**Background**
Farms and spraying contractors treat small, steep or wet fields that a tractor can't enter. One operator works from a pickup, refilling and changing batteries at the field's edge. A specialist maker, selling through dealers, wants a battery-powered multirotor drone that sprays crops. Dealers train the operators and do the repairs.

The maker has its own machining, sheet-metal and assembly shop. It buys from the trade's usual moulders, foundries, extruders, composite and rubber firms, electronics assemblers, coaters and catalogue houses.

**Goals**
- Carry 16 L (16 kg) of liquid.
- Hover with a full tank on no more than 5,500 W, for 0.15 h on one charge.
- Lift at least 1.6 times the take-off weight for short spells.
- Spray at least 3 L/min in all, over a swath of 3 m, through standard 110-degree flat-fan tips.
- Let one person pack the craft, change the battery, refill the tank and take the tank off for rinsing, all without tools.
- Let a dealer exchange a blade or a complete motor with hand tools.

**Constraints**
- Volume: 400 craft a year.
- Mass: 18.5 kg with battery and no liquid.
- Packed size: within 1.0 x 1.0 m on the pickup's bed and 0.6 m high, standing on its own landing gear.
- Supply: 51.8 V nominal.
- Landing: 2 g with a full tank, on rough ground.
- Knocks: a sideways push of 20 N on a spray nozzle must break or bend nothing for good.
- Environment: IP56; dust, crop chemicals and daily hosing down.

---

**What the brief asks of the structure**

The target take-off mass is 18.5 + 16 = 34.5 kg. My piece-by-piece estimate is 21.3 kg empty, so I size everything for 37.3 kg, or 366 N. The main load cases are:
- full lift on one arm;
- a 2 g landing, 732 N on the landing gear;
- lift acting a tenth of the rotor's radius off its axis, in gusts and forward flight.

**1. Four large rotors**

Hover power falls as disc area grows. Four discs of 762 mm have 1.82 m2, and the ideal power is 366^1.5 / sqrt(2 x 1.225 x 1.82) = 3.3 kW. That leaves room for losses within 5.5 kW. Six rotors of the same total area would be 622 mm across. They could survive a dead motor, but they need two more arms, folds, motors and controllers on a craft that is already heavy. I take four. That leaves a hazard open: a lost motor means a lost craft. Its 37 kg could fall on someone, so before release the flight controller must be set to keep it inside a fence around the cleared field and stop the other three rotors when one fails. How far people must stand back has to be worked out from its speed and height.

Each rotor is calculated to lift 170 N at 4,700 rpm and 6 N m. Hovering takes 91.5 N each, so about 3,450 rpm and 3.2 N m. A direct-drive outer-rotor motor rated at 4 N m, 6 N m peak, covers both without gearing. Shaft power is 4 x 3.2 x 361 = 4.6 kW, or about 5.5 kW electrical at 85% efficiency.

**2. Arms that fold sideways**

The motors stand 779 mm from the centre, and neighbouring discs clear each other by 340 mm. That span can't be packed rigid. Folding the arms down fails: they sit 309 mm above the ground and reach 417 mm from the joint.

So the pivots are vertical. The front arms fold first, by 165.5 degrees, and lie inside. The rear arms fold by 133 degrees and lie outside them. Spring clips hold all four.

When open, a fluted collar slides over the split and screws onto M50 x 1.5 for 9 mm. At full lift, off its axis, the split carries 170 x (331 + 38) mm = 63 N m, which is about 1.3 kN across its 48 mm. A hand torque of 5 N m preloads it by only some 0.6 kN, so the lower edge can part slightly. How the thread wears and tires under that has to be worked out before release. An O-ring drags on the sleeve to stop the collar from creeping. There is no second lock. A collar that creeps or is left loose would free the arm in flight, so before release each needs a catch, worked by hand, that closes only when the collar is screwed home.

**3. Carbon tubes between two plates**

The arm tubes are 40 x 37 mm roll-wrapped carbon. At the outer root clamp, 434 + 38 mm from the lift, the stress is 80,200 x 20 / 33,666 = 48 MPa. The tube's strength at its holes and glued ends has yet to be set against that. At 70 GPa the tube's own bending raises the motor by 2 mm. Aluminium tube of the same size is about as stiff, but adds nearly 0.5 kg over the eight tubes.

Each root tube sits in two clamps 127 mm apart, between plates 46 mm apart. Two upright webs join the plates into a box. One plate of the same total thickness would have less than a hundredth of the bending stiffness.

The plates are 2.28 mm 6061-T6, laser-cut with windows between the load paths. Woven carbon of equal stiffness would weigh about a fifth less, but must be routed with dust extraction. The extra mass is part of the miss below, which stays open.

**4. Tank on top, battery underneath**

A tank slung below would lower the centre of gravity. It would also have to be drawn out between the legs, and filled from the side. On top, it lifts straight out by a handle moulded into its crest, and the filler faces up at the tail.

Its sump passes down through the frame, so the last liquid collects at the outlet. The battery slides in from behind, aft of the sump, where its weight counters the sump's liquid and the pumps at the nose.

Spring plungers hold both: two enter pockets in the sump and one enters an eye on the battery. That eye is a slot across the craft, because the battery has 2 mm of play at each side. Foam, squeezed from 8 to 5.9 mm, stops it from rattling.

**5. Energy and wiring**

0.15 h at 5.5 kW is 825 Wh. A 14-cell, 20 Ah pack holds 1,036 Wh, which leaves a fifth in reserve. Hovering draws 106 A and the peak is 285 A for seconds, so the plug is rated at 200 A with 400 A peak, and the pack has a 200 A time-delay fuse.

One board feeds four 100 A controllers and two fused pumps. Leads and hoses run inside the arms and cross each fold through a 35 mm bore. Grommets or sleeves guard the leads where they pass plate and tube walls.

**6. Keeping water out**

The board, flight controller and radio share one bay between the plates. Its lid squeezes a 3.2 mm foam gasket to 2.1 mm and stops on bosses. Leads enter through slit grommets. The motors stay open, because they need cooling air, so their windings must be varnished and their bearings sealed.

**7. Spray under the rotors**

Four nozzles hang below the motors, 1.1 m apart. A 110-02 tip passes 0.8 L/min at 3 bar, so four pass 3.5 L/min at the pumps' 3.5 bar limit. The tips hang less than 40 mm above the ground. Only a rubber sleeve holds each stalk to its mount, so a struck stalk bends aside.

**8. Landing gear**

Two bent tubes, 19.05 x 1.2 mm, stand 580 mm apart. In an even 2 g landing each leg takes 183 N at a sideways lever of 141 mm: 25.8 N m / 283 mm3 = 91 MPa. Fore-and-aft bending adds to that, and landing on one skid doubles it to 182 MPa; 6061-T6 tube yields at about 240 MPa. The combined stress must be calculated before the drop test, and may call for a thicker wall.

**Making, at 400 a year**
- Plates, clamps, stays, rails and trays: laser-cut aluminium; edgewise holes drilled in jigs.
- Hinge halves, collars, shafts and spacers: turned, then milled where needed.
- Motor mounts: one extruded section, sawn and milled.
- Motor bases, hub bases and controller housings: milled.
- Tank: rotationally moulded HDPE with 3 mm walls, which suits a large hollow shape at this number.
- Blades, cap, bay wall, fan cover, lenses and stalk mounts: injection moulded.
- Landing gear: tubes bent in one plane, drilled in a jig and powder coated; feet of compression-moulded rubber.
- Power and lamp boards: made and soldered by an electronics assembler.
- Bought: carbon tubes, battery, motor windings and magnets, controllers, pumps, sensors, nozzles, plungers and fittings.

**Assembly and service**
1. Fit posts, webs, bay, board and controller to the bottom plate; hang the battery cradle and pump bracket.
2. Bond hinge halves and clamps to the root tubes, lay them in, close with the top plate and bolt through.
3. Bolt on the landing gear.
4. Build the arms complete, pin them on and plug in their leads through the hatch; close the bay.
5. Lower the tank and plug in its line filter.
6. Fit the propellers, then slide in the battery.

A blade comes off after its hub cap. A motor comes off with four screws and one plug, once its controller housing is lifted.

**Check against the brief**
- 16 L: to be tested by filling the first tank.
- 18.5 kg empty: missed, about 21.3 kg estimated. Aluminium plates are part of the reason. Carbon would save only a fifth of their mass, far less than the missing 2.8 kg, so I ask the buyer: may the craft weigh 21.3 kg, or shall I work out what a dearer, lighter battery and lighter parts would save?
- 1.6 times take-off weight: to be tested; calculated 680 / 366 = 1.86.
- 5,500 W and 0.15 h: to be tested; the calculated power has hardly any margin, the energy a fifth. Shedding the 2.8 kg would cut the power to about 4.9 kW; if the craft stays as heavy and the test shows more than 5,500 W, the rotors or motors must become more efficient.
- 51.8 V: met, 14 cells x 3.7 V.
- 3 L/min: to be measured; calculated 3.5 L/min at 3.5 bar. It holds down to 2.7 bar at the tips, so hoses, strainers and valves may lose 0.8 bar.
- 3 m swath: to be tested in flight.
- Packed size, within 1.0 x 1.0 x 0.6 m: met, about 0.82 x 0.90 x 0.53 m with the blades laid along the craft.
- Work without tools: met, by collars, clips, plungers and plugs.
- Dealer exchange with hand tools: met.
- 2 g landing: to be tested by dropping, on one skid too.
- 20 N on a nozzle: to be tested.
- IP56 and chemicals: to be tested; the open motors are the main doubt.
- 400 a year: the chosen processes suit it, but the shop's hours for 1,600 arms aren't worked out yet.

The other weak spots are the collar's low preload and a frame that twists at an estimated 11 Hz. Tuned flight-control filters have to cope with the second; if they can't, the plates or webs must be stiffened. The model still has the present battery and aluminium plates, and doesn't yet have the collar catches or the flight controller's fence and motor-stop settings.

design.py (build123d, millimetres) builds the pieces and their assembly, and ends with product, the parts list, where each made piece names the folder of its shop programs. Its other words: bodies: what moves as one, the first standing still; joins: how the copies of a body hold; joints: a tree, each at 0 in the pose drawn; holds_by: the pair that keeps a setting, or hand, or load; flexible: thin and springy; stops: copies that meet at the end of a range; cables: drawn only; order: each copy with the way it comes from, and how far; show: about six seconds of the product at work; comes_out: pulls right out; tube: a soft hose that may be pinched shut; bends: pressed aside as the other moves; carries: the load of its use; yearly: how many are made in a year; spec: the ratings, loads, sizes and flows of such a product; drives: what moves each axis; tools: tool points with their payload; balances: it walks, flies, swims or balances. Part 1 of 4:

FILE: design.py
"""16 L folding crop-spraying quadcopter, drawn with its arms folded. The nose points to +x."""
import functools
import math

from build123d import *


UP, DOWN, FORE, AFT, LEFT, RIGHT = (0, 0, 1), (0, 0, -1), (1, 0, 0), (-1, 0, 0), (0, 1, 0), (0, -1, 0)
SIDES = (-1, 1)
PITCH = {3: 0.5, 4: 0.7, 5: 0.8, 6: 1, 8: 1.25, 12: 1.5}
CLEAR = {3: 3.4, 4: 4.5, 5: 5.5}
SHEET, SUNK_HEAD = 2.28, 6.72  # thin aluminium sheet; the head of an ISO 10642 M3 screw


def hole(at, along, d, depth, kind="through"):
    """kind: through, countersunk, blind, flat (flat-bottomed), ream, tap (blind) or tap through."""
    return dict(at=tuple(at), along=tuple(along), d=d, depth=depth, kind=kind)


def mirrored(points):
    """Each point in all four quadrants."""
    return [(sx * x, sy * y) for x, y in points for sx in SIDES for sy in SIDES]


def paired(points):
    """Each point on the right and on the left."""
    return [(x, sy * y) for x, y in points for sy in SIDES]


def polar(r, angle):
    return r * math.cos(math.radians(angle)), r * math.sin(math.radians(angle))


def flat(place, x=0, y=0):
    p = (place * Pos(x, y)).position
    return p.X, p.Y


# ---- Axes
ARM_Z = 309
CORNERS = ["rear right", "front right", "rear left", "front left"]
HEADING = [225, 315, 135, 45]  # the arms lie on true diagonals
HAND = [1, -1, -1, 1]  # the way each arm folds and each rotor turns; 1 is anticlockwise
FOLD = [133, 165.5, 133, 165.5]  # from open to the clips
HINGE_R, PIVOT_OFFSET, MOTOR_S = 431, 26, 348
HUB_TURN = [60, -79.5, -60, 79.5]
BLADE_LAG = [(-38, -48), (-76, -41), (38, 48), (76, 41)]
BLADE_PIVOT, BLADE_LENGTH, BLADE_SWING = 23, 358, 90

ROOTS = [Pos(0, 0, ARM_Z) * Rot(0, 0, a) * Pos(HINGE_R, 0, 0) for a in HEADING]
PIVOTS = [r * Pos(0, h * PIVOT_OFFSET) for r, h in zip(ROOTS, HAND)]
ARMS = [p * Rot(0, 0, h * f) * Pos(0, -h * PIVOT_OFFSET) for p, h, f in zip(PIVOTS, HAND, FOLD)]
FLIPS = [Rot(90 - 90 * h, 0, 0) for h in HAND]  # turns a hinge half over, so that its lug is on the fold's side
MOTORS = [a * Pos(MOTOR_S, 0) for a in ARMS]
ROTORS = [m * Rot(0, 0, a) for m, a in zip(MOTORS, HUB_TURN)]

# ---- Fold joint; s runs along the arm from the pivot, profiles are (diameter, s)
TUBE_D, TUBE_BORE, SOCKET_D, SLEEVE_D, WIRE_BORE = 40, 37, 40.1, 44, 35  # stock carbon tube 40 x 37
LEAD_IN, EYE_LEAD_IN = 0.6, 0.4  # chamfers on the tubes and on the tongue
SPLIT, LOCK_D, LOCK_PITCH, LOCK_START = 17, 50, 1.5, 8  # M50 x 1.5
LAND_D, LAND_END, SLEEVE_END, ROOT_END = 48, 40, 82, -58
LUG_D, LUG_HALF, EYE_R, FORK_HALF, TONGUE_HALF, FORK_FLOOR, BAND_R, PIN_D = 66, 15, 5.5, 9, 8.9, -7, 25.2, 5
PIN_SEAT, PIN_L = LUG_HALF - 0.1, 30  # the shoulder passes both ears
SPIGOT_D, SPIGOT_S, EYE_SWEEP = 38, 11, 200
ROOT_TUBE_SPAN, ARM_TUBE_SPAN = (-221, -14), (30, 408)
ROOT_SCREW_S, SLEEVE_SCREW_S = -46, 71
ROOT_OUT = [(SLEEVE_D - 1, ROOT_END), (SLEEVE_D, ROOT_END + 0.5), (SLEEVE_D, -EYE_R), (LUG_D - 2, -EYE_R), (LUG_D, 1 - EYE_R), (LUG_D, EYE_R - 1), (LUG_D - 2, EYE_R),
            (LAND_D, EYE_R), (LAND_D, LOCK_START), (LOCK_D, LOCK_START), (LOCK_D, SPLIT - 1), (LAND_D, SPLIT)]
ROOT_IN = [(41, ROOT_END), (SOCKET_D, ROOT_END + 0.5), (SOCKET_D, ROOT_TUBE_SPAN[1]), (WIRE_BORE, ROOT_TUBE_SPAN[1]), (WIRE_BORE, SPIGOT_S - 1),
           (SPIGOT_D + 0.3, SPIGOT_S - 1), (SPIGOT_D + 0.3, SPLIT - 0.5), (SPIGOT_D + 1.3, SPLIT)]
SLEEVE_OUT = [(LUG_D, -6), (LUG_D, EYE_R), (LAND_D, EYE_R), (LAND_D, LAND_END), (SLEEVE_D, LAND_END), (SLEEVE_D, SLEEVE_END - 0.5), (SLEEVE_D - 1, SLEEVE_END)]
SLEEVE_IN = [(WIRE_BORE, -6), (WIRE_BORE, ARM_TUBE_SPAN[0]), (SOCKET_D, ARM_TUBE_SPAN[0]), (SOCKET_D, SLEEVE_END - 0.5), (41, SLEEVE_END)]
COLLAR_L, COLLAR_D, COLLAR_THREAD, FLUTES, FLUTE_D, FLUTE_DEPTH = 40, 56, 11, 16, 9.525, 1.3
COLLAR_LIP = LAND_END - LOCK_START
COLLAR_OUT = [(52.4, 0), (53, 0.3), (53, 2.5), (COLLAR_D, 4), (COLLAR_D, 37), (53, 38.5), (53, COLLAR_L - 0.3), (52.4, COLLAR_L)]
COLLAR_IN = [(LOCK_D + 0.6, 0), (LOCK_D, 0.3), (LOCK_D, COLLAR_THREAD), (50.4, COLLAR_THREAD), (50.4, COLLAR_THREAD + 2.5), (48.4, COLLAR_THREAD + 2.5), (48.4, COLLAR_LIP),
             (SLEEVE_D + 0.2, COLLAR_LIP), (SLEEVE_D + 0.2, COLLAR_L)]
RING_CORD, RING_GROOVE = 1.5, (46.5, 35, 37)  # an O-ring, squeezed onto the sleeve, keeps the collar where it is set: the groove's diameter and its two flanks
COLLAR_BACK = SLEEVE_SCREW_S - 2.75 - COLLAR_L  # against the screw heads
COLLAR_S = [20, COLLAR_BACK, 20, COLLAR_BACK]


def across(s, outside, d, depth, kind):
    """Two facing holes, from above and from below."""
    return [hole((s, 0, k * outside / 2), (0, 0, -k), d, depth, kind) for k in (1, -1)]


ROOT_HOLES = (across(ROOT_SCREW_S, SLEEVE_D, 3, 4, "tap through")
              + [hole((0, PIVOT_OFFSET, 17), DOWN, 10, 17 - PIN_SEAT, "flat"), hole((0, PIVOT_OFFSET, PIN_SEAT), DOWN, PIN_D, PIN_SEAT + LUG_HALF, "ream")])
SLEEVE_HOLES = across(SLEEVE_SCREW_S, SLEEVE_D, 3, 4, "tap through") + [hole((0, PIVOT_OFFSET, TONGUE_HALF), DOWN, PIN_D + 0.1, 2 * TONGUE_HALF, "ream")]
CLAMP_S = (-213, -86)  # where the frame holds the root tube
ROOT_TUBE_HOLES = across(ROOT_SCREW_S, TUBE_D, 3.2, 3, "through") + [hole((CLAMP_S[0], 0, TUBE_D / 2), DOWN, 3.2, 3)]  # keyed at the inner clamp, where it is not bent

# ---- Motor mount, x from the motor's axis, z from the arm's
MOUNT_HALF, MOUNT_R, MOUNT_TOP, MOUNT_DECK_HALF = 49.5, 22, 25, 33
MOUNT_RAIL, AIR_NOTCH = (15.2, 18), (18, 19.5, 5)  # cooling air reaches the motor between two rails and through a notch in each flange
TRAY_Z = TUBE_D / 2
MOUNT_UNDER = TRAY_Z + SHEET
EAR_HALF, EAR_Z, EAR_END, SLIT = 9, -34, 27, 4.76
MOTOR_BOLTS = mirrored([(31, 27)])
PINCH_X, PINCH_Z, WINDOW_X, MOUNT_WINDOW = (-36, -9, 18), -28, (-27, -2, 23), (12, 24)
KEY_X, KEY_Y, KEY_PAD, HOSE_X, HOSE_SLOT = (-41, 41), 23, 7, 36, (22, 10)
STALK_X, STALK_TILT = -9, 5
STALK_BOLTS = mirrored([(20, 5.7)])
MOUNT_HOLES = ([hole((x, y, MOUNT_TOP), DOWN, CLEAR[4], MOUNT_TOP - MOUNT_UNDER) for x, y in MOTOR_BOLTS]
               + [hole((x, -EAR_HALF, PINCH_Z), LEFT, CLEAR[3], EAR_HALF - SLIT / 2) for x in PINCH_X]
               + [hole((x, EAR_HALF, PINCH_Z), RIGHT, 3, EAR_HALF - SLIT / 2, "tap through") for x in PINCH_X]
               + [hole((x, k * KEY_Y, 0), (0, -k, 0), 3, KEY_Y - TUBE_D / 2 + 0.1, "tap through") for x in KEY_X for k in SIDES]
               + [hole((STALK_X + x, y, EAR_Z), UP, 3, 7, "tap") for x, y in STALK_BOLTS])
LEAD_S, LEAD_D = 197, 18  # the leads leave the tube under the controller
ARM_TUBE_HOLES = (across(SLEEVE_SCREW_S, TUBE_D, 3.2, 3, "through") + [hole((LEAD_S, 0, TUBE_D / 2), DOWN, LEAD_D, 5.5)]
                  + [hole((MOTOR_S + x, k * TUBE_D / 2, 0), (0, -k, 0), 3.2, 3) for x in KEY_X for k in SIDES])

# ---- Motor; profiles are (diameter, z above the arm's axis)
BASE_D, BASE_RIM, BASE_FLOOR, BASE_BORE, BOSS_D, SEAT_D, SEAT_Z, BOSS_TOP = 112, 43, 30, 109, 34, 30, 47, 65.5
BEARING, BEARING_Z = (12, 24, 6), (31, 58)  # 6901
BASE_OUT = [(BASE_D - 4, MOUNT_TOP), (BASE_D, MOUNT_TOP + 2), (BASE_D, 32), (BASE_D - 1, 32), (BASE_D - 1, 32.9), (BASE_D, 32.9), (BASE_D, BASE_RIM), (BOSS_D, BASE_RIM),
            (BOSS_D, SEAT_Z), (SEAT_D - 0.04, SEAT_Z), (SEAT_D - 0.04, BOSS_TOP - 0.5), (SEAT_D - 1, BOSS_TOP)]
BASE_IN = [(25, MOUNT_TOP), (BEARING[1] + 0.03, MOUNT_TOP + 0.5), (BEARING[1] + 0.03, BEARING_Z[1] + BEARING[2]), (21, BEARING_Z[1] + BEARING[2]), (21, BOSS_TOP)]
PHASE_Z, PHASE_D = 36.5, 10
VENT_SPAN, SPOKE = (21, 52), 12  # radii of the air inlets, and the spokes that carry the screws
BASE_HOLES = [hole((x, y, MOUNT_TOP), UP, 4, BASE_FLOOR - MOUNT_TOP, "tap through") for x, y in MOTOR_BOLTS] + [hole((-BASE_D / 2, 0, PHASE_Z), FORE, PHASE_D, 3)]
STATOR_D, STACK, SLOTS, POLES, MAGNET_BORE, YOKE_D, MAGNET_Z = 100, 15, 36, 42, 101, 107, (45, 64)
BELL_D, BELL_LOW, BELL_ROOF, FAN_FLOOR, FAN_TOP, BELL_HUB_D, BELL_TOP, VANES = 110, 44, 66.5, 68.5, 73, 36, 79, 12
BELL_OUT = [(BELL_D, BELL_LOW), (BELL_D, FAN_TOP), (BELL_HUB_D, FAN_TOP), (BELL_HUB_D, BELL_TOP - 0.5), (BELL_HUB_D - 1, BELL_TOP)]
BELL_IN = [(YOKE_D + 0.06, BELL_LOW), (YOKE_D + 0.06, MAGNET_Z[1]), (104, MAGNET_Z[1]), (104, BELL_ROOF), (BEARING[0], BELL_ROOF), (BEARING[0], BELL_TOP)]
HUB_BOLTS = mirrored([(5.5, 11)])
BELL_HOLES = ([hole((x, y, BELL_TOP), DOWN, 3, 9, "tap") for x, y in HUB_BOLTS]
              + [hole((*polar(40, k * 360 / VANES), FAN_FLOOR), DOWN, 12, FAN_FLOOR - BELL_ROOF) for k in range(VANES)])
PILOT_D, PILOT_TOP, SHAFT_LOW, JOURNAL_D = 16, BELL_TOP + 4, BEARING_Z[0] + 0.8, BEARING[0] - 0.01  # the shaft ends short, so the keeper clamps the inner rings
SHAFT_OUT = [(11, SHAFT_LOW), (JOURNAL_D, SHAFT_LOW + 1), (JOURNAL_D, BELL_ROOF - 2), (BEARING[0] + 0.04, BELL_ROOF - 1), (BEARING[0] + 0.04, BELL_TOP), (PILOT_D - 0.05, BELL_TOP),
             (PILOT_D - 0.05, PILOT_TOP - 0.5), (PILOT_D - 1, PILOT_TOP)]
SHAFT_HOLES = [hole((0, 0, SHAFT_LOW), UP, 5, 11, "tap"), hole((0, 0, PILOT_TOP), DOWN, 7.5, 33, "flat")]
BEARING_GAP, PRELOAD = BEARING_Z[1] - BEARING_Z[0] - BEARING[2], (23.6, 20.6, 1)  # a wave spring presses the outer rings apart
SPACER = (BEARING[1] - 0.1, 21, BEARING_GAP - PRELOAD[2])  # outside, bore, length
SHIM = (15, BEARING[0] + 0.1, BELL_ROOF - BEARING_Z[1] - BEARING[2])
SHAFT_SLEEVE = (*SHIM[:2], BEARING_GAP)
KEEPER = (15, CLEAR[5], 1.5)
FAN_COVER_T, FAN_COVER_TOP = 1.5, BELL_TOP - 0.1

# ---- Propeller
HUB_Z, HUB_T, ROOT_T, WASHER_T, HUB_CAP_T, HUB_END_R, RIB = BELL_TOP, 9, 6, 1, 4.76, 14, (20, 34)
WAVE_GAP = 0.7  # a wave spring keeps the blade's friction
RIB_H = ROOT_T + 2 * WASHER_T + WAVE_GAP
BUSH, BLADE_EYE_R = (8, 5.1, RIB_H), 12
HUB_HOLES = ([hole((x, y, HUB_T + RIB_H), DOWN, CLEAR[3], HUB_T + RIB_H) for x, y in HUB_BOLTS]
             + [hole((k * BLADE_PIVOT, 0, HUB_T), DOWN, 5, HUB_T, "tap through") for k in SIDES] + [hole((0, 0, HUB_T + RIB_H), DOWN, PILOT_D, HUB_T + RIB_H, "ream")])
HUB_CAP_HOLES = ([hole((x, y, HUB_CAP_T), DOWN, CLEAR[3], HUB_CAP_T) for x, y in HUB_BOLTS]
                 + [hole((k * BLADE_PIVOT, 0, HUB_CAP_T), DOWN, 5.1, HUB_CAP_T) for k in SIDES])
# x, chord, thickness, thickness at the edges, blade angle, height of mid-chord; 279 mm pitch
BLADE_ROWS = [(10, 18, 5.6, 4.4, 0, 0), (24, 24, 5.6, 3.6, 0, 0), (48, 36, 5.2, 1.6, 19, 0), (78, 53, 4.6, 1, 22, -2), (112, 60, 4.2, 1, 19, -3), (165, 56, 3.8, 0.9, 14, -1.5),
              (220, 48, 3.3, 0.9, 11, 0), (280, 38, 2.8, 0.9, 9, 1), (325, 29, 2.1, 0.9, 7.5, 1.5), (347, 20, 1.6, 0.9, 7, 1.5), (BLADE_LENGTH, 9, 1.2, 0.9, 7, 1.5)]

# ---- Speed controller, along the arm
ESC_SPAN, ESC_HALF, ESC_TOP, ESC_FACET, ESC_WALL, ESC_CORNER = (170, 291), 26, 50, 6, 1.6, 6.5
ESC_BOLTS, ESC_NECK = paired([(186, 23)]), 19.5
SADDLE_T, SADDLE_S, SADDLE_BOLT_Y, SADDLE_EAR_Z = 9.53, 177, 30, 15  # the thickest plate that the laser cuts
ESC_BOARD_SPAN, ESC_BOARD_HALF, ESC_BASE_T = (214, 255), 17, 2
ESC_EAR_S, ESC_EAR_Z, ESC_EAR_T = 278, 35, 4  # two ears of the controller's base carry its heat into the housing
PHASE_SOCKET, PHASE_SOCKET_TOP, PHASE_PITCH = (256, 268), 32, 6
ESC_HOLES = ([hole((x, y, MOUNT_UNDER), UP, 3, 7, "tap") for x, y in ESC_BOLTS]
             + [hole((ESC_EAR_S, k * ESC_HALF, ESC_EAR_Z), (0, -k, 0), CLEAR[3], ESC_WALL) for k in SIDES])
SADDLE_BOLTS = paired([(SADDLE_S, SADDLE_BOLT_Y)])
SADDLE_HOLES = [hole((k * SADDLE_BOLT_Y, TRAY_Z, SADDLE_T / 2), RIGHT, CLEAR[3], TRAY_Z - SADDLE_EAR_Z) for k in SIDES]

# ---- Lamp and spray stalk
LENS_S, LENS_L, LENS_D, LAMP_D, LAMP_LEAD_Z, BOARD_T = MOTOR_S + MOUNT_HALF + 0.5, 19, 45, 39.4, 11, 1.6
STALK_D, STALK_BORE, STALK_L, STALK_DEEP, STALK_FOOT_T, STALK_BOSS_H = 16, 14, 140, 6, 4, 21
STALK_SLOT_Z, STALK_SLOT, GAITER = -72, (22, 8.6), (21.2, STALK_D - 0.8, 44)
STUB_D, STUB_WALL, STUB_L, STALK_FLEX = 15.875, 3, 30, 16  # only the rubber joins stub and tube, so the stalk bends aside when it is struck
GAITER_TOP, GAITER_SCREW_Z = STALK_DEEP - STALK_BOSS_H - 1.2, -20
STUB_HOLES = [hole((0, k * STUB_D / 2, GAITER_SCREW_Z), (0, -k, 0), 3, STUB_WALL + 0.5, "tap through") for k in SIDES]
GAITER_HOLES = [hole((0, k * GAITER[0] / 2, GAITER_SCREW_Z), (0, -k, 0), 2.5, 3.5) for k in SIDES]  # the rubber hugs its screws
STALK_IN_MOUNT = Pos(-1, 0, -STALK_DEEP) * Rot(0, STALK_TILT, 0)
STALK = Pos(MOTOR_S + STALK_X, 0, EAR_Z) * STALK_IN_MOUNT  # the top of the stalk's stub
STALK_MOUNT_HOLES = [hole((STALK_IN_MOUNT * Pos(0, 0, -17)).position, (Rot(0, STALK_TILT, 0) * Pos(UP)).position, 16.27, 17, "blind")]
NOZZLE = Pos(0, 0, -STALK_L)
SWIVEL = Pos(0, 0, -44) * Rot(-32, 10, 0)
UNION_AT, UNION_TILT, UNION_L = (40, 0, -45), 52, 31  # from the stalk's top
UNION = Pos(UNION_AT) * Rot(0, UNION_TILT, 0)
HOSE_D, HOSE_BORE = 8, 5

# ---- Frame
GAP, PLATE_T = 46, SHEET
LOW, HIGH = ARM_Z - GAP / 2, ARM_Z + GAP / 2
UNDER, DECK = LOW - PLATE_T, HIGH + PLATE_T
PLATE_HALF = [(250, 140, 12), (286, 156, 8), (270, 226, 6), (226, 270, 6), (201, 246, 6), (177, 253, 6), (177, 222, 10), (128, 174, 40), (95, 108, 20),  # from the nose to the tail
              (-95, 108, 20), (-128, 174, 40), (-166, 211, 10), (-166, 239, 6), (-194, 239, 10), (-226, 270, 6), (-272, 224, 6), (-246, 155, 40), (-264, 75, 40)]
# The windows leave struts from the root clamps and the leg sockets to the webs' screws
WINDOW_R = 5
WING_WINDOWS = [[(143, 171), (170, 144), (230, 153), (247, 185), (249, 233), (227, 255)], [(139, 164), (118, 128), (162, 141)],
                [(120, 86), (164, 86), (166, 124), (120, 112)], [(176, 86), (210, 86), (227, 126), (178, 126)],
                [(-143, 171), (-169, 145), (-222, 163), (-226, 190), (-247, 235), (-227, 255)], [(-139, 164), (-118, 128), (-162, 141)],
                [(-136, 86), (-172, 86), (-167, 124), (-128, 113)], [(-183, 102), (-228, 102), (-224, 140), (-180, 125)]]
FLOOR_WINDOWS = [(-245, 44, 24, 62), (-79, 93, 78, 14), (189, 32, 30, 24)]  # in the bottom plate only, clear of the bay: x, y, length, width
CLAMP_T, CLAMP_HALF, CLAMP_BOLT_Y, CLAMP_BORE = 7.94, 31, 26, 40.2
CLAMP_HOLES = [hole((k * CLAMP_BOLT_Y, GAP / 2, CLAMP_T / 2), RIGHT, CLEAR[3], GAP) for k in SIDES] + [hole((0, GAP / 2, CLAMP_T / 2), RIGHT, 3, 3.2, "tap through")]
CLAMP_BOLTS = [flat(r, s, k * CLAMP_BOLT_Y) for r in ROOTS for s in CLAMP_S for k in SIDES]
POST_D, FRAME_POSTS = 7.94, [(-250, 0), (225, 0)]
LATCH_THREAD, LATCH_L, LATCH_PIN, LATCH_STROKE = 12, 13, 8, 12  # index plungers keep the tank and the battery
WEB_Y, WEB_T, WEB_POST, WEB_CHORD, TANK_LATCH_X = 79, 6.35, 8, 5.5, 50  # two webs make a box of the plates
WEB_X, WEB_BOSS_D = [-226, -178, -126, -30, TANK_LATCH_X, 110, 170, 226], 21
WEB_BOLTS = paired([(x, WEB_Y) for x in WEB_X])
WEB_HOLES = ([hole((x, ARM_Z + k * GAP / 2, WEB_T / 2), (0, -k, 0), 3, 6.5, "tap") for x in WEB_X for k in SIDES]
             + [hole((TANK_LATCH_X, ARM_Z, WEB_T), DOWN, LATCH_THREAD, WEB_T, "tap through")])
FRAME_BOLT_L, FRAME_WASHER, FRAME_NUT = 60, (7, 0.5), (8, 5)  # the washer and the nut's flange, across and high
CLIP_S, CLIP_STRIP, CLIP_BACK = (110, 130), (19, 0.8), 25  # rear, front
STAY_T, STAY_REACH, STAY_BOLT_PITCH = 7.94, (140, 62), 12
CLIPS = [a * f * Pos(CLIP_S[i % 2], 0) for i, (a, f) in enumerate(zip(ARMS, FLIPS))]


def end_holes(length, d=4, depth=10):
    return [hole((0, 0, 0), UP, d, depth, "tap"), hole((0, 0, length), DOWN, d, depth, "tap")]


def stay_holes(reach):
    return [hole((reach - 6 - k * STAY_BOLT_PITCH, GAP / 2, STAY_T / 2), RIGHT, CLEAR[3], GAP) for k in (0, 1)] + [hole((CLIP_BACK, 0, STAY_T / 2), FORE, 4, 7, "tap")]


STAY_BOLTS = [flat(c, 0, h["at"][0]) for i, c in enumerate(CLIPS) for h in stay_holes(STAY_REACH[i % 2])[:2]]

# ---- Skids
SKID_D, SKID_WALL, SKID_Y, SKID_LEAN, SKID_R, LEG_SLOPE, TOE_SLOPE = 19.05, 1.2, 290, 28, 57, 44, 74
FOOT_D, FOOT_BORE, FOOT_L, FOOT_X = 37, 18.3, 41, 257
LEG_X, TOE_X = (-200, 236), 350  # where the legs meet the bottom plate; where the toe leaves the runner
SKID_Z = FOOT_D / 2
LEG_RISE = (UNDER - SKID_Z) / math.cos(math.radians(SKID_LEAN))  # in the skid's own plane
LEG_ANGLE = math.degrees(math.atan(math.tan(math.radians(LEG_SLOPE)) / math.cos(math.radians(SKID_LEAN))))
LEG_Y = SKID_Y - LEG_RISE * math.sin(math.radians(SKID_LEAN))
LEG_RUN = (1 / math.tan(math.radians(LEG_SLOPE)), math.tan(math.radians(SKID_LEAN)))
LEG_DIP, LEG_SPLAY = math.degrees(math.atan(1 / math.hypot(*LEG_RUN))), math.degrees(math.atan2(LEG_RUN[1], LEG_RUN[0]))
SOCKET_T, SOCKET_FLOOR, SOCKET_BOLT, SOCKET_MOUTH, SOCKET_BORE = 25.4, 16, 36, 52, 19.5
SOCKET_SCREWS, LEG_SPACER_D, LEG_PILOT = [(-1.5, 0), (41, -7), (41, 7)], 9.525, (6.5, 2)  # the screws pass both plates and spacers that stand in the lower one
LEG_SPACER = [(LEG_PILOT[0] - 0.7, -LEG_PILOT[1]), (LEG_PILOT[0] - 0.1, 0.3 - LEG_PILOT[1]), (LEG_PILOT[0] - 0.1, 0), (LEG_SPACER_D, 0), (LEG_SPACER_D, GAP)]
SKIDS = [Pos(0, k * SKID_Y, SKID_Z) * Rot(90 + k * SKID_LEAN, 0, 0) for k in SIDES]
SOCKETS = [Pos(x, k * LEG_Y, UNDER) * Rot(0, 0, k * (LEG_SPLAY if x > 0 else 180 - LEG_SPLAY)) for k in SIDES for x in LEG_X]
ALONG_LEG = Rot(0, LEG_DIP, 0)
SOCKET_HOLES = ([hole((ALONG_LEG * Pos(SOCKET_MOUTH, 0)).position, (ALONG_LEG * Pos(-1, 0)).position, SOCKET_BORE, SOCKET_MOUTH - SOCKET_FLOOR, "blind"),
                 hole((ALONG_LEG * Pos(SOCKET_BOLT, SOCKET_T / 2)).position, RIGHT, CLEAR[4], SOCKET_T)]
                + [hole((x, y, 0), DOWN, 4, 10.5, "tap") for x, y in SOCKET_SCREWS])
SOCKET_POINTS = [flat(s, x, y) for s in SOCKETS for x, y in SOCKET_SCREWS]

# ---- Tank
PAD_D, PAD_T, PADS = 20, 3, paired([(-248, 54), (222, 58)])
TANK_FLOOR, TANK_WALL, TANK_EDGE = DECK + PAD_T, 3, 12
# x, rake, then half-widths and heights: foot, cheek (y, z, step), belt, shoulder, foot of the spine, crest
TANK_ROWS = [(-288, -0.21, 60, 64, 372, 1, 68, 408, 52, 430, 30, 435, 17, 437),
             (-255, -0.12, 78, 86, 372, 4, 92, 420, 70, 436, 34, 439, 19, 441),
             (-200, 0, 82, 95, 370, 3, 103, 430, 80, 447, 36, 451, 19, 454),
             (-120, 0, 80, 98, 386, 1, 107, 434, 82, 456, 28, 460, 17, 477),
             (-25, 0, 80, 103, 398, 1, 107, 432, 82, 456, 24, 459, 16, 500),
             (60, 0, 82, 110, 410, 4, 106, 433, 82, 458, 23, 462, 16, 523),
             (112, 0, 84, 113, 422, 7, 104, 438, 80, 464, 25, 469, 16, 532),
             (155, 0, 88, 113, 431, 6, 102, 446, 76, 470, 31, 478, 18, 526),
             (205, -0.05, 94, 108, 426, 3, 98, 441, 68, 471, 38, 494, 21, 509),
             (252, -0.09, 90, 97, 410, 2, 88, 423, 61, 452, 36, 468, 21, 473),
             (281, -0.12, 73, 78, 392, 1.5, 71, 404, 50, 428, 31, 441, 18, 445),
             (297, -0.14, 52, 55, 380, 1, 50, 391, 38, 411, 24, 420, 14, 423)]
TANK_DATUM = 400  # the height at which a raked row has its x
GRIP_AT, GRIP, GRIP_TILT, GRIP_FLARE = (79, 485), (60.5, 14.5), 11, 5
FILLER_TILT = 15
FILLER = Pos(-170, 0, 476.5) * Rot(0, -FILLER_TILT, 0)
FILLER_D, NECK_D, NECK_H, NECK_PITCH, NECK_SEAT, MOUTH_D = 126, 96, 24, 3, 86, 80
NECK_OUT = [(NECK_SEAT - 1.2, -TANK_WALL), (NECK_SEAT - 0.2, 0.5 - TANK_WALL), (NECK_SEAT - 0.2, 0), (NECK_D, 0), (NECK_D, NECK_H - 1), (NECK_D - 2, NECK_H)]
NECK_IN = [(MOUTH_D, -TANK_WALL), (MOUTH_D, NECK_H)]
SUMP_X, SUMP_L, SUMP_HALF, SUMP_LOW, SUMP_R, DISH_R, DISH_LOW = 84.5, 155, 66, 113, 10, 52, 97
PANEL_X, PANEL, PANEL_Z, PANEL_DEEP = (51, 107), (34, 120), 202, 5
POCKET_D, POCKET_DEEP, POCKET_Z = LATCH_PIN + 7, 11, ARM_Z + 1  # the plungers' pins find these pockets, the tank full or empty, and keep it in the frame
# The outlet lies at the bottom of the dish, in a tunnel on the left side, so that the sump lifts through the frame with it
OUTLET_AT, OUTLET_HOLE, OUTLET_STEM, OUTLET_L, TUNNEL, TUNNEL_FLARE = (SUMP_X, 17, 112), 19, 14, 46, (10, 15), 35
FILTER_TILT, FILTER_OUT, FILTER_L, FILTER_PLUG = 55, 65, 72, (12, 14)  # the line filter plugs into the outlet
TANK_HOLES = [hole(OUTLET_AT, RIGHT, OUTLET_HOLE, TANK_WALL + 1)]
LEVEL_D, LEVEL_Z = 20, 165
CAP_LIFT, CAP_H, CAP_WALL, CAP_RIBS, CAP_THREAD, CAP_RELIEF_END, CAP_MINOR, CAP_RELIEF, VENT_D = 6, 23, 3, 14, 13.5, 18.2, 92.8, 96.4, 5
CAP_ROOF, SEAL = CAP_H - CAP_WALL, (CAP_MINOR + 1.2, 86, 2.5)
VENT_HOLES = [hole((*polar(5.5, 90 * k), CAP_H), DOWN, 2, CAP_WALL) for k in range(4)]  # under the skirt of the umbrella valve

# ---- Battery cradle
BATTERY, BATTERY_FRONT, FLOOR_Z = (228, 170, 108), -3, 165.5
FLOOR_TOP = FLOOR_Z + SHEET
STRIP, STRIPS_AT = (210, 8, 2), paired([(-117, 80)])
TOP_STRIP, TOP_STRIP_RAMP, TOP_STRIPS_AT = (60, 15, 8), (10, 4), paired([(-117, 50)])  # foam, which presses the battery down; its aft end is a ramp
BATTERY_Z = FLOOR_TOP + STRIP[2]
RAIL_Y, RAIL_Z, RAIL_H, RAIL_T, RAIL_SPAN, RAIL_WASHER = BATTERY[1] / 2 + 3, 222, 26, 3.04, (-221, -1), (6, 3.1, 1)
LINER_T = 1  # keeps the battery off the rails and their screws
CRADLE_Y, HANGER_T, HANGER_X = RAIL_Y + RAIL_T, 7.94, -210
SIDE_POSTS = paired([(x, CRADLE_Y + POST_D / 2) for x in (-126, -10)])
CRADLE_POSTS = SIDE_POSTS + paired([(BATTERY_FRONT + POST_D / 2, 68)])
CRADLE_POST_L = UNDER - FLOOR_TOP
CRADLE_POST_HOLES = [hole((0, POST_D / 2, RAIL_Z - FLOOR_TOP), RIGHT, CLEAR[3], POST_D)]
SILL, LATCH_EYE = (19.05, 9.525), 8  # the pin enters an eye of the battery's handle, this far behind the case
LATCH_SLOT = (LATCH_PIN + 7, LATCH_PIN + 2)  # the eye lies across, so the pin finds it wherever the battery stands between the rails
SILL_X, SILL_Z = BATTERY_FRONT - BATTERY[0] - LATCH_EYE, FLOOR_Z - SILL[1] / 2
SILL_HOLES = [hole((0, k * CRADLE_Y, 0), (0, -k, 0), 4, 9, "tap") for k in SIDES] + [hole((0, 0, SILL[1] / 2), DOWN, LATCH_THREAD, SILL[1], "tap through")]
HANGER_OUTLINE = [(-222, UNDER), (-222, 205, 4), (-252, 178, 4), (-252, 155, 2), (-226, 155, 2), (-226, 176, 4), (-198, 200, 4), (-198, UNDER)]
HANGER_TOPS, RAIL_SCREWS = (HANGER_X - 6, HANGER_X + 6), [(HANGER_X, RAIL_Z + k * 8.5) for k in SIDES]
HANGER_HOLES = ([hole((x, UNDER, HANGER_T / 2), RIGHT, 4, 9, "tap") for x in HANGER_TOPS] + [hole((x, z, HANGER_T), DOWN, CLEAR[3], HANGER_T) for x, z in RAIL_SCREWS]
                + [hole((SILL_X, SILL_Z, HANGER_T), DOWN, CLEAR[4], HANGER_T)])
CRADLE_BOLTS = CRADLE_POSTS + paired([(x, CRADLE_Y + HANGER_T / 2) for x in HANGER_TOPS])
RAIL_HOLES = [hole((x, z, RAIL_T), DOWN, 3, RAIL_T, "tap through") for x, z in RAIL_SCREWS + [(x, RAIL_Z) for x, _ in SIDE_POSTS[::2]]]
ALTIMETER_X, ALTIMETER_BOLTS = -43, mirrored([(39, 22)])
ALTIMETER_POINTS = [(ALTIMETER_X + x, y) for x, y in ALTIMETER_BOLTS]
FLOOR_HOLES = [hole((x, y, SHEET), DOWN, 3.2, SHEET, "countersunk") for x, y in ALTIMETER_POINTS]

# ---- Pumps and nose sensors
PUMP_X, PUMP_Y, PUMP_Z, PUMP_FOOT = 227, 56, 165, 32
PUMP_SCREWS = [(y, z) for y in (-16, 16) for z in (32, 52)]
BRACKET_X, BRACKET_HALF, BRACKET_LOW, BRACKET_BACK, BRACKET_R = PUMP_X + PUMP_FOOT, 82, 168, 234, 3
BRACKET_BOLTS = paired([(243, 22), (243, 70)])
RADAR_SCREWS, CAMERA_Z = [(y, z) for y in (-18, 18) for z in (178, 208)], 258
CAMERA_SCREWS = [(y, CAMERA_Z) for y in (-6, 6)]
METER_AT, METER_Z, METER_HALF, METER_SCREWS, SUCTION_Y = (192, 0), 318, 24, (-10, 10), 60
METER_POINTS, PUMP_WAYS, SENSOR_LEADS_Z = [(METER_AT[0], METER_AT[1] + y) for y in METER_SCREWS], paired([(219, 34)]), 236
SUCTION_WAYS = paired([(METER_AT[0], SUCTION_Y)])  # the hose passes the bottom plate in grommets
SPLITTERS, SPLITTER_THREAD = paired([(106, 93)]), 14

# ---- Electronics bay
BAY_X, BAY, BAY_H, BAY_WALL, BAY_RIM, BAY_DRAFT = -121, (214, 130), 42, 1.8, 3, 1  # the wall's size at its top
BAY_SEAL_T, BAY_GAP, LID_T = 3.175, 2.1, 0.91  # the foam gasket, free and squeezed; the lid stops on the bosses
BAY_BOLTS, BAY_BOSS_D, BAY_RECESS_R, INSERT = mirrored([(BAY[0] / 2 - 3, 46)]) + paired([(0, BAY[1] / 2 - 3)]), 8, 6, (4, 3, 4)
BOARD_X, BOARD, POWER_T, STANDOFF_H = -141, (158, 66), 2, 12
BOARD_BOLTS = paired([(-74, 28), (15, 28)]) + [(74, 0)]
BOARD_Z, BAY_TOP = LOW + STANDOFF_H, LOW + BAY_H
BOARD_TOP = BOARD_Z + POWER_T
ARM_SOCKET, ARM_SOCKET_Y, ARM_POLES, ARM_PLUG = (20.8, 24.6, 10), 9, 10.9, (10, 16)  # XT90: the socket's size from its pins, and the plug's lengths in and out of it
PUMP_SOCKET_X, PUMP_SOCKET_Y, DATA_SOCKET_X = -72, 19, -114
PUMP_SOCKET, PUMP_PITCH, PUMP_NOSE, PUMP_PLUG_L = (11.5, 8, 5.2), 3.5, (10.3, 6, 4), 15  # MR30: the socket's size from its pins, their pitch, its nose, and the plug that covers the nose
# Every lead comes through a slit grommet in the fixed wall, in line with its socket; the holes pass the plugs
INLET_GATE, ARM_GATES, SIGNAL_GATE, GATE_Z = -196, (-160, -92), -60, BOARD_TOP + ARM_SOCKET[2] / 2
GATES = [(INLET_GATE, -1)] + [(x, k) for k in SIDES for x in (*ARM_GATES, SIGNAL_GATE)]
GATE_HOLE, GROMMET_HOLE, SMALL_GROMMET_HOLE = 25, 19, 10
GATE_LIPS, GROMMET_LIPS = 1.2, 2.6  # free gap between a grommet's lips; in the bay they pinch the wall and seal on it
BAY_HOLES = ([hole((x - BAY_X, k * BAY[1] / 2, GATE_Z - BAY_TOP), (0, -k, 0), GATE_HOLE, BAY_WALL + 1) for x, k in GATES]
             + [hole((-BAY[0] / 2, 20, GATE_Z + 6 - BAY_TOP), FORE, SMALL_GROMMET_HOLE, BAY_WALL + 1)])
TERMINALS, TERMINAL_HOLE, TERMINAL_H, LUG_T, LUG_L, LUG_TURN = [(INLET_GATE + k * 12, 0) for k in (1, -1)], 8.4, 8, 2.5, 28, 6.5  # plus, minus
CONTROLLER_X, CONTROLLER, DAMPER_T, PORT_Y, PORT_PITCH = -41, (36, 56, 14), 3, 18, 5.4
PORTS = [(k - 2.5) * PORT_PITCH for k in range(6)]  # a row of sockets on each side of the flight controller's top
RADIO_AT, RADIO = (-46, 40), (30, 20, 11)
INLET_AT, INLET_EYE_D, SENSOR_WAY = (-262, -197), 36, (-28, 93)

# ---- Aerials
MAST_AT, MAST_H, AERIALS, AERIAL_L, STUD = (208, 138), 147, paired([(216, 138)]), 100, (8, 10)


# ======== Ways of drawing

def rod(at, along, d, length):
    return Solid.make_cylinder(d / 2, length, Plane(Vector(*at), z_dir=Vector(*along)))


def drill(holes):
    """Cuts holes in the piece being built. A blind thread has its tap drill below it."""
    cutters = [rod(h["at"], h["along"], h["d"], h["depth"]) for h in holes]
    cutters += [rod(h["at"], h["along"], h["d"] - PITCH[h["d"]], h["depth"] + 2.5 * PITCH[h["d"]]) for h in holes if h["kind"] == "tap"]
    cutters += [Solid.make_cone(h["d"] / 2, 0, 0.3 * h["d"], Plane(Vector(*h["at"]) + Vector(*h["along"]) * h["depth"], z_dir=h["along"])) for h in holes if h["kind"] == "blind"]
    cutters += [Solid.make_cone(SUNK_HEAD / 2, 0, SUNK_HEAD / 2, Plane(Vector(*h["at"]), z_dir=h["along"])) for h in holes if h["kind"] == "countersunk"]
    add(cutters, mode=Mode.SUBTRACT)


def rounded(corners, plane=Plane.XY):
    """A face through corners (x, y) or (x, y, radius)."""
    with BuildSketch() as sketch:
        Polygon(*[c[:2] for c in corners], align=None)
        for x, y, *r in corners:
            if r and r[0]:
                fillet(sketch.vertices().sort_by_distance((x, y, 0))[0], r[0])
    return plane * sketch.face()


def turn(outside, inside=None, axis=Axis.Z):
    """Adds a turned body from its outer and inner profile, each (diameter, position) in rising order."""
    inside = inside or [(0, outside[0][1]), (0, outside[-1][1])]
    points = [(s, d / 2, 0) if axis == Axis.X else (d / 2, 0, s) for d, s in outside + inside[::-1]]
    revolve(Face(Wire.make_polygon(points)), axis)


def ring(outside, bore, length):
    with BuildPart() as part:
        turn([(outside, 0), (outside, length)], [(bore, 0), (bore, length)])
    return part.part


def block(x, y, z, r=0):
    """A block over three spans, its upright edges rounded."""
    face = rounded([(x[0], y[0], r), (x[1], y[0], r), (x[1], y[1], r), (x[0], y[1], r)], Plane.XY.offset(z[0]))
    return Solid.extrude(face, (0, 0, z[1] - z[0]))


def span(half):
    return -half, half


def blend(rows, x):
    """The row at x, on smooth curves that pass through the rows and never overshoot them."""
    k = max(i for i in range(len(rows) - 1) if i == 0 or rows[i][0] <= x)
    rate = lambda i: [(b - a) / (rows[i + 1][0] - rows[i][0]) for a, b in zip(rows[i], rows[i + 1])]
    slope = lambda i: [2 * p * q / (p + q) if p * q > 0 else 0 for p, q in zip(rate(max(i - 1, 0)), rate(min(i, len(rows) - 2)))]
    h = rows[k + 1][0] - rows[k][0]
    t = (x - rows[k][0]) / h
    return [(1 + 2 * t) * (1 - t) ** 2 * a + t * (1 - t) ** 2 * h * p + t * t * (3 - 2 * t) * b + t * t * (t - 1) * h * q
            for a, b, p, q in zip(rows[k], rows[k + 1], slope(k), slope(k + 1))]


# ======== Tank

def tank_corners(x, inset=0, shift=0, droop=0):
    """The corners of half a section, from the keel to the crest. inset, shift and droop round the ends."""
    _, rake, foot, cheek, cheek_z, step, belt, belt_z, shoulder, shoulder_z, spine, spine_z, crest, crest_z = blend(TANK_ROWS, x)
    knee_z = TANK_FLOOR + 0.42 * (cheek_z - TANK_FLOOR)
    ledge = (belt - 0.45 * (belt - shoulder), belt_z + 0.24 * (shoulder_z - belt_z))
    half = [(0, TANK_FLOOR), (foot, TANK_FLOOR), (foot + 1, knee_z), (cheek, cheek_z - 0.22 * (cheek_z - knee_z)), (cheek, cheek_z), (cheek - step, cheek_z + 6), (belt, belt_z), ledge,
            (shoulder, shoulder_z), (spine, spine_z), (crest, crest_z), (0, crest_z)]
    squash = 1 - (2 * inset + droop) / (crest_z - TANK_FLOOR)
    half = [(y * (1 - inset / max(cheek, belt)), TANK_FLOOR + inset + (z - TANK_FLOOR) * squash) for y, z in half]
    return [Vector(x + shift + rake * (z - TANK_DATUM), y, z) for y, z in half]


def tank_shell(wall):
    """The top shell with its spine; with wall, the room inside it."""
    tail, nose = TANK_ROWS[0][0], TANK_ROWS[-1][0]
    quarter = [(TANK_EDGE * (1 - math.cos(math.radians(a))), TANK_EDGE * math.sin(math.radians(a))) for a in (25, 50, 75)]
    stations = [tail + (nose - tail) * (0.35 * k / 32 + 0.65 * (1 - math.cos(math.pi * k / 32)) / 2) for k in range(33)]
    grid = [tank_corners(tail, i + 0.5 * s, -s) for i, s in quarter][::-1] + [tank_corners(x) for x in stations] + [tank_corners(nose, i + 0.5 * s, s, 0.9 * s) for i, s in quarter]
    blends = (11, 14, 14, 5, 5, 7, 7, 16, 7, 13)

    def bends(half):
        """Each corner as the start, the apex and the end of its blend."""
        return [(v + (a - v) * min(c / (a - v).length, 0.45), v, v + (b - v) * min(c / (b - v).length, 0.45)) for a, v, b, c in zip(half, half[1:], half[2:], blends)]

    grid, wires = [bends(half) for half in grid], []
    for i, row in enumerate(grid):
        before, after, half = grid[max(i - 1, 0)], grid[min(i + 1, len(grid) - 1)], []
        for k, (a, v, b) in enumerate(row):
            na, nb = [(after[k][j] - before[k][j]).cross(side).normalized() for j, side in ((0, v - a), (2, b - v))]
            half.append([a + na * wall, v + (na + nb) * (wall / (1 + na.dot(nb))), b + nb * wall])
        if wall and i in (0, len(grid) - 1):
            lid = Vector(1, 0, -TANK_ROWS[-bool(i)][1]).normalized() * (-1 if i else 1)
            half = [[p + lid * (wall - (p - row[0][0]).dot(lid)) for p in bend] for bend in half]
        loop = half + [[Vector(p.X, -p.Y, p.Z) for p in bend[::-1]] for bend in half[::-1]]
        wires.append(Wire([e for k, bend in enumerate(loop) for e in (Edge.make_line(loop[k - 1][2], bend[0]), Edge.make_bezier(*bend))]))
    return Solid.make_loft(wires)


def grip_opening(wall):
    """The hand hole, its lips flared."""
    wires = []
    for y, flare in [(-45, 1.3), (-19, 1), (-13, 0.4), (-6, 0), (6, 0), (13, 0.4), (19, 1), (45, 1.3)]:
        grow = GRIP_FLARE * flare
        place = Plane.XZ.offset(-y).location * Pos(*GRIP_AT) * Rot(0, 0, GRIP_TILT) * Pos(0, 0.4 * grow)
        lip = wall * (1.1 if flare else 1)
        wires.append(place * Wire.make_ellipse(GRIP[0] + 1.4 * grow + lip, GRIP[1] + 0.6 * grow + lip))
    return Solid.make_loft(wires, ruled=True)


def filler(wall):
    r = FILLER_D / 2 - wall
    return FILLER * Solid.revolve(rounded([(0, -52), (r + 2, -52), (r, -wall, 6 - wall), (0, -wall)], Plane.XZ), 360, Axis.Z)


def filler_skirt(shell, wall):
    """Blends the filler's boss into the shell."""
    r, size, down = FILLER_D / 2 - wall, 6 + 0.6 * wall, (FILLER * Pos(DOWN)).position - FILLER.position
    circle = lambda radius, z: [(FILLER * Pos(*polar(radius, a), z)).position for a in range(0, 360, 10)]
    on_shell = lambda radius, lift: [shell.find_intersection_points(Axis(p, down))[0][0] - down * lift for p in circle(radius, 0)]
    loops = [circle(r - 12, -wall - 2), on_shell(r - 1, size), on_shell(r + size + 6, -4.5), circle(r, -56)]
    return Solid.make_loft([Wire([Edge.make_spline(points, periodic=True, parameters=list(range(37)))]) for points in loops], ruled=True)


def tunnel_arch(y, grow):
    """A section of the outlet's tunnel, whose sides flare downward."""
    x, top, low = OUTLET_AT[0], OUTLET_AT[2] + TUNNEL[1] + grow, DISH_LOW - 5
    crown = TUNNEL[0] + grow * math.tan(math.radians(45 - TUNNEL_FLARE / 2))
    foot = crown + (top - low) * math.tan(math.radians(TUNNEL_FLARE))
    return rounded([(x - foot, low), (x + foot, low), (x + crown, top, 13 + grow), (x - crown, top, 13 + grow)], Plane.XZ.offset(-y)).outer_wire()

def sump(wall):
    with BuildPart() as part:
        add(block((SUMP_X - SUMP_L / 2 + wall, SUMP_X + SUMP_L / 2 - wall), span(SUMP_HALF - wall), (SUMP_LOW + wall, TANK_FLOOR + 12)))
        fillet(part.edges().filter_by(lambda e: e.center().Z < TANK_FLOOR), SUMP_R - wall)
        throat = [block((SUMP_X - SUMP_L / 2 - grow, SUMP_X + SUMP_L / 2 + grow), span(SUMP_HALF + grow), (z, z + 1), SUMP_R + grow).faces().sort_by(Axis.Z)[0]
                  for z, grow in ((TANK_FLOOR - 2.5 + 0.4 * wall, -wall - 0.5), (TANK_FLOOR + wall + 1, 3 - 0.4 * wall))]
        loft(throat, ruled=True)
        rim = DISH_R + 2 - wall / 2
        dish = rounded([(0, DISH_LOW + wall), (19 - wall / 6, DISH_LOW + wall), (36 - wall / 3, DISH_LOW + 5 + wall, 30 - wall), (rim, SUMP_LOW + 0.8 + wall), (rim, SUMP_LOW + 8), (0, SUMP_LOW + 8)], Plane.XZ)
        add(Pos(SUMP_X, 0) * Solid.revolve(dish, 360, Axis.Z))
        for x, y in paired([(x, SUMP_HALF) for x in PANEL_X]):
            side = Plane((x, y, PANEL_Z), x_dir=FORE, z_dir=(0, -y, 0))
            mouths = [rounded([(u * (PANEL[0] / 2 + grow), v * (PANEL[1] / 2 + grow), 10 + grow) for u, v in ((-1, -1), (1, -1), (1, 1), (-1, 1))], side.offset(deep + wall))
                      for deep, grow in ((-1, 1.2 + 0.4 * wall), (PANEL_DEEP, 0.4 * wall - 6))]
            loft(mouths, ruled=True, mode=Mode.SUBTRACT)
        tunnel = Solid.make_loft([tunnel_arch(OUTLET_AT[1] - wall, wall), tunnel_arch(SUMP_HALF + 4, wall + 3)], ruled=True)
        add(tunnel.fillet(2 + wall, tunnel.faces().sort_by(Axis.Y)[0].edges().sort_by(Axis.Z)[1:]), mode=Mode.SUBTRACT)
        for x, y in paired([(TANK_LATCH_X, SUMP_HALF)]):
            pocket = rod((x, y, POCKET_Z), (0, -y, 0), POCKET_D + 2 * wall, POCKET_DEEP + wall)
            add(pocket.fillet(2 + wall, pocket.edges().sort_by_distance((x, 0, ARM_Z))[:1]), mode=Mode.SUBTRACT)
    return part.part


@functools.cache
def tank_body(wall=0):
    with BuildPart() as part:
        shell = tank_shell(wall)
        add(shell)
        add(grip_opening(wall), mode=Mode.SUBTRACT)
        add(filler(wall))
        add(filler_skirt(shell, wall))
        add(sump(wall))
    return part.part


def make_tank():
    with BuildPart() as part:
        add(tank_body())
        add(tank_body(TANK_WALL), mode=Mode.SUBTRACT)
        add(FILLER * rod((0, 0, 1), DOWN, NECK_SEAT, TANK_WALL + 2), mode=Mode.SUBTRACT)
        drill(TANK_HOLES)
    return part.part


def make_filler_neck():
    """Spin-welded into the tank"""
    with BuildPart() as part:
        turn(NECK_OUT, NECK_IN)
    return part.part


def cap_blank():
    """As moulded, with a plain bore."""
    r, core = NECK_D / 2, CAP_MINOR / 2 - 0.1
    with BuildPart() as part:
        revolve(rounded([(core, 0), (r + 3.2, 0), (r + 2.8, CAP_H, 4), (0, CAP_H), (0, CAP_ROOF), (core - 0.2, CAP_ROOF, 0.3)], Plane.XZ), Axis.Z)
        for k in range(CAP_RIBS):
            foot, top = [rounded([(r + 2, -w), (r + out, 1 - w, 1), (r + out, w - 1, 1), (r + 2, w)], Plane.XY.offset(z)) for z, w, out in ((0, 2.8, 7), (CAP_H - 4, 2.2, 6))]
            add(Rot(0, 0, k * 360 / CAP_RIBS) * Solid.make_loft([foot.outer_wire(), top.outer_wire()], ruled=True))
    return part.part


def make_filler_cap():
    with BuildPart() as part:
        add(cap_blank())
        add([rod((0, 0, 0), UP, NECK_D, CAP_THREAD), rod((0, 0, CAP_THREAD), UP, CAP_RELIEF, CAP_RELIEF_END - CAP_THREAD), rod((0, 0, 0), UP, CAP_MINOR, CAP_ROOF)], mode=Mode.SUBTRACT)
        drill([hole((0, 0, CAP_H), DOWN, VENT_D, CAP_WALL)] + VENT_HOLES)
    return part.part


def make_cap_seal():
    return ring(*SEAL)


# ======== Frame

def plate_sketch(holes, windows, eye=None):
    """windows: (x, y, length, width, corner radius). eye: where the edge goes round the supply's grommet."""
    with BuildSketch() as sketch:
        add(rounded(PLATE_HALF + [(x, -y, r) for x, y, r in PLATE_HALF[::-1]]))
        if eye:
            with Locations(eye):
                Circle(INLET_EYE_D / 2)
            fillet(sketch.vertices().sort_by_distance((*eye, 0))[:2], WINDOW_R)
        with Locations((SUMP_X, 0)):
            RectangleRounded(SUMP_L + 4, 2 * SUMP_HALF + 3, SUMP_R, mode=Mode.SUBTRACT)
        add([rounded([(x, k * y, WINDOW_R) for x, y in corners]) for corners in WING_WINDOWS for k in SIDES], mode=Mode.SUBTRACT)
        for x, y, length, width, r in windows:
            with Locations((x, y)):
                RectangleRounded(length, width, r, mode=Mode.SUBTRACT)
        for x, y, d in holes:
            with Locations((x, y)):
                Circle(d / 2, mode=Mode.SUBTRACT)
    return sketch.face()


def sized(points, d):
    return [(x, y, d) for x, y in points]


PLATE_HOLES = sized(CLAMP_BOLTS + STAY_BOLTS + WEB_BOLTS, CLEAR[3]) + sized(FRAME_POSTS, CLEAR[4])
TOP_PLATE_HOLES = PLATE_HOLES + sized(SOCKET_POINTS, CLEAR[4]) + sized([MAST_AT], STUD[0] + 0.5) + sized(CRADLE_BOLTS, CLEAR[5])  # a key reaches the cradle's screws through the last
BOTTOM_PLATE_HOLES = (PLATE_HOLES + sized(CRADLE_BOLTS + BRACKET_BOLTS, CLEAR[4]) + sized([(BOARD_X + x, y) for x, y in BOARD_BOLTS] + METER_POINTS, CLEAR[3])
                      + sized(SOCKET_POINTS, LEG_PILOT[0]) + sized(AERIALS, STUD[0] + 0.5) + sized(SPLITTERS, SPLITTER_THREAD + 0.4)
                      + sized([INLET_AT], GATE_HOLE) + sized(PUMP_WAYS + SUCTION_WAYS, GROMMET_HOLE) + sized([SENSOR_WAY], SMALL_GROMMET_HOLE))


def make_top_plate():
    hatch = (BAY_X, 0, BAY[0] + 2 * BAY_RIM + 4, BAY[1] + 2 * BAY_RIM + 4, 11)  # the bay's lid lifts out through it
    over_meter = (METER_AT[0] + 2, 0, 32, 2 * SUCTION_Y + 14, 15)
    with BuildPart() as part:
        extrude(plate_sketch(TOP_PLATE_HOLES, [hatch, over_meter]), PLATE_T, UP)
    return part.part


def make_bottom_plate():
    windows = [(x, k * y, length, width, WINDOW_R) for x, y, length, width in FLOOR_WINDOWS for k in SIDES]
    with BuildPart() as part:
        extrude(plate_sketch(BOTTOM_PLATE_HOLES, windows, INLET_AT), PLATE_T, UP)
    return part.part


def make_root_clamp():
    """Two are bonded to each root tube, the inner one also keyed, and bolted between the plates"""
    with BuildPart() as part:
        with BuildSketch():
            RectangleRounded(2 * CLAMP_HALF, GAP, 2)
            Circle(CLAMP_BORE / 2, mode=Mode.SUBTRACT)
        extrude(amount=CLAMP_T)
        drill(CLAMP_HOLES)
    return part.part


def post(length, cross=()):
    with BuildPart() as part:
        turn(post_profile(length))
        drill(end_holes(length) + list(cross))
    return part.part


def post_profile(length):
    return [(POST_D - 0.6, 0), (POST_D, 0.3), (POST_D, length - 0.3), (POST_D - 0.6, length)]


def make_frame_post():
    return post(GAP)


def make_cradle_post():
    return post(CRADLE_POST_L, CRADLE_POST_HOLES)


def make_frame_web():
    """Drawn in x and z."""
    with BuildPart() as part:
        with BuildSketch():
            with Locations(((WEB_X[0] + WEB_X[-1]) / 2, ARM_Z)):
                RectangleRounded(WEB_X[-1] - WEB_X[0] + WEB_POST, GAP, 1)
            for a, b in zip(WEB_X, WEB_X[1:]):
                with Locations(((a + b) / 2, ARM_Z)):
                    RectangleRounded(b - a - WEB_POST, GAP - 2 * WEB_CHORD, 6, mode=Mode.SUBTRACT)
            with Locations((TANK_LATCH_X, ARM_Z)):
                Circle(WEB_BOSS_D / 2)
        extrude(amount=WEB_T)
        drill(WEB_HOLES)
    return part.part


def stay(reach):
    """Its nose carries the clip for a folded arm; its tail is bolted between the plates."""
    tail = reach - STAY_BOLT_PITCH - 12
    half = [(CLIP_BACK, 7, 1), (tail, GAP / 2), (reach, GAP / 2, 1)]
    with BuildPart() as part:
        with BuildSketch():
            add(rounded([(u, -v, *r) for u, v, *r in half] + half[::-1]))
            if reach > 100:
                add(rounded([(CLIP_BACK + 16, -4, 3), (tail - 2, 6 - GAP / 2, 3), (tail - 2, GAP / 2 - 6, 3), (CLIP_BACK + 16, 4, 3)]), mode=Mode.SUBTRACT)
        extrude(amount=STAY_T)
        drill(stay_holes(reach))
    return part.part


def make_rear_stay():
    return stay(STAY_REACH[0])


def make_front_stay():
    return stay(STAY_REACH[1])


# ======== Skids

def skid_corners():
    """The centre line's corners in the skid's plane, from the rear leg's end to the front leg's."""
    leg, toe = math.tan(math.radians(LEG_ANGLE)), math.tan(math.radians(TOE_SLOPE))
    back = polar(SOCKET_FLOOR, LEG_ANGLE)
    knee = (LEG_X[1] + LEG_RISE / leg - TOE_X) / (1 / leg + 1 / toe)
    return [(LEG_X[0] - back[0], LEG_RISE - back[1]), (LEG_X[0] - LEG_RISE / leg, 0), (TOE_X, 0), (TOE_X + knee / toe, knee), (LEG_X[1] + back[0], LEG_RISE - back[1])]


def skid_holes(side):
    holes = []
    for socket in SOCKETS[2 * side:2 * side + 2]:
        a, b = [(SKIDS[side].inverse() * socket * ALONG_LEG * Pos(SOCKET_BOLT, y)).position for y in (SKID_D / 2, 0)]
        holes.append(hole(a, (b - a).normalized(), CLEAR[4], SKID_D))
    return holes


def skid(side):
    with BuildPart() as part:
        with BuildLine() as path:
            FilletPolyline(*skid_corners(), radius=SKID_R)
        with BuildSketch(path.wire() ^ 0):
            Circle(SKID_D / 2)
            Circle(SKID_D / 2 - SKID_WALL, mode=Mode.SUBTRACT)
        sweep(path=path.wire())
        drill(skid_holes(side))
    return part.part


def make_right_skid():
    return skid(0)


def make_left_skid():
    return skid(1)


def make_leg_socket():
    lip = [(ALONG_LEG * Pos(SOCKET_MOUTH, 0, k * SOCKET_T / 2)).position for k in (1, -1)]
    with BuildPart() as part:
        side = rounded([(-9, 0), (-9, -8.9, 3), (lip[1].X, lip[1].Z, 1), (lip[0].X, lip[0].Z, 1), (lip[0].X, 0)], Plane.XZ)
        extrude(side, SOCKET_T / 2, both=True)
        drill(SOCKET_HOLES)
    return part.part


def make_leg_spacer():
    with BuildPart() as part:
        turn(LEG_SPACER, [(CLEAR[4], -LEG_PILOT[1]), (CLEAR[4], GAP)])
    return part.part


def make_skid_foot():
    """A ribbed band, with a lip at each end."""
    half = [(FOOT_D, 0), (FOOT_D - 0.3, 7), (FOOT_D - 4, 8), (FOOT_D - 4.6, 12), (FOOT_D - 2.5, 14.5), (FOOT_D - 2.6, 16), (FOOT_D - 6, FOOT_L / 2 - 2), (FOOT_D - 11, FOOT_L / 2)]
    with BuildPart() as part:
        turn([(d, -z) for d, z in half[:0:-1]] + half, [(FOOT_BORE, z) for z in span(FOOT_L / 2)])
        with PolarLocations(FOOT_D / 2 + 0.5, 8, 22.5):
            Cylinder(2, FOOT_L, mode=Mode.SUBTRACT)
    return part.part


# ======== Fold joint

def lug_outline():
    """What the cutter leaves of the fixed half's flange: a band and the lug, seen along the arm."""
    with BuildSketch(Plane.YZ) as sketch:
        Circle(BAND_R)
        Rectangle(LUG_D / 2 + 4, 2 * LUG_HALF, align=(Align.MIN, Align.CENTER))
        fillet(sketch.vertices().filter_by(lambda v: 15 < v.X < 30), 5)
    return sketch.sketch.face()


def make_hinge_root():
    with BuildPart() as part:
        turn(ROOT_OUT, ROOT_IN, Axis.X)
        extrude(lug_outline(), -2 * ROOT_END, both=True, mode=Mode.INTERSECT)
        add(block((FORK_FLOOR, SPLIT), (0, LUG_D), span(FORK_HALF)), mode=Mode.SUBTRACT)
        drill(ROOT_HOLES)
    return part.part


def spigot_outline():
    """Half a ring that enters the fixed half and centres the arm."""
    with BuildSketch(Plane.YZ) as sketch:
        Circle(SPIGOT_D / 2)
        with Locations((-4, 0)):
            Rectangle(SPIGOT_D, 2 * SPIGOT_D, align=(Align.MAX, Align.CENTER), mode=Mode.INTERSECT)
    return sketch.sketch.face()


def nose(centre, r, start, sweep, before, after):
    """An arc with a tangent before it and after it, as three edges in a row."""
    a, mid, b = (Vector(*centre) + Vector(*polar(r, start + k * sweep / 2)) for k in range(3))
    arc = Edge.make_three_point_arc(a, mid, b)
    return [Edge.make_line(a - (arc % 0) * before, a), arc, Edge.make_line(b, b + (arc % 1) * after)]


def eye_line():
    return nose((0, PIVOT_OFFSET), EYE_R, 245, -EYE_SWEEP, 15, 3)


def eye_outline():
    eye = eye_line()
    with BuildSketch() as sketch:
        with BuildLine():
            add(eye)
            Polyline(eye[0] @ 0, (SPLIT + 1, 10), (SPLIT + 1, PIVOT_OFFSET), (EYE_R + 2, PIVOT_OFFSET), eye[-1] @ 1)
        make_face()
    return sketch.face()
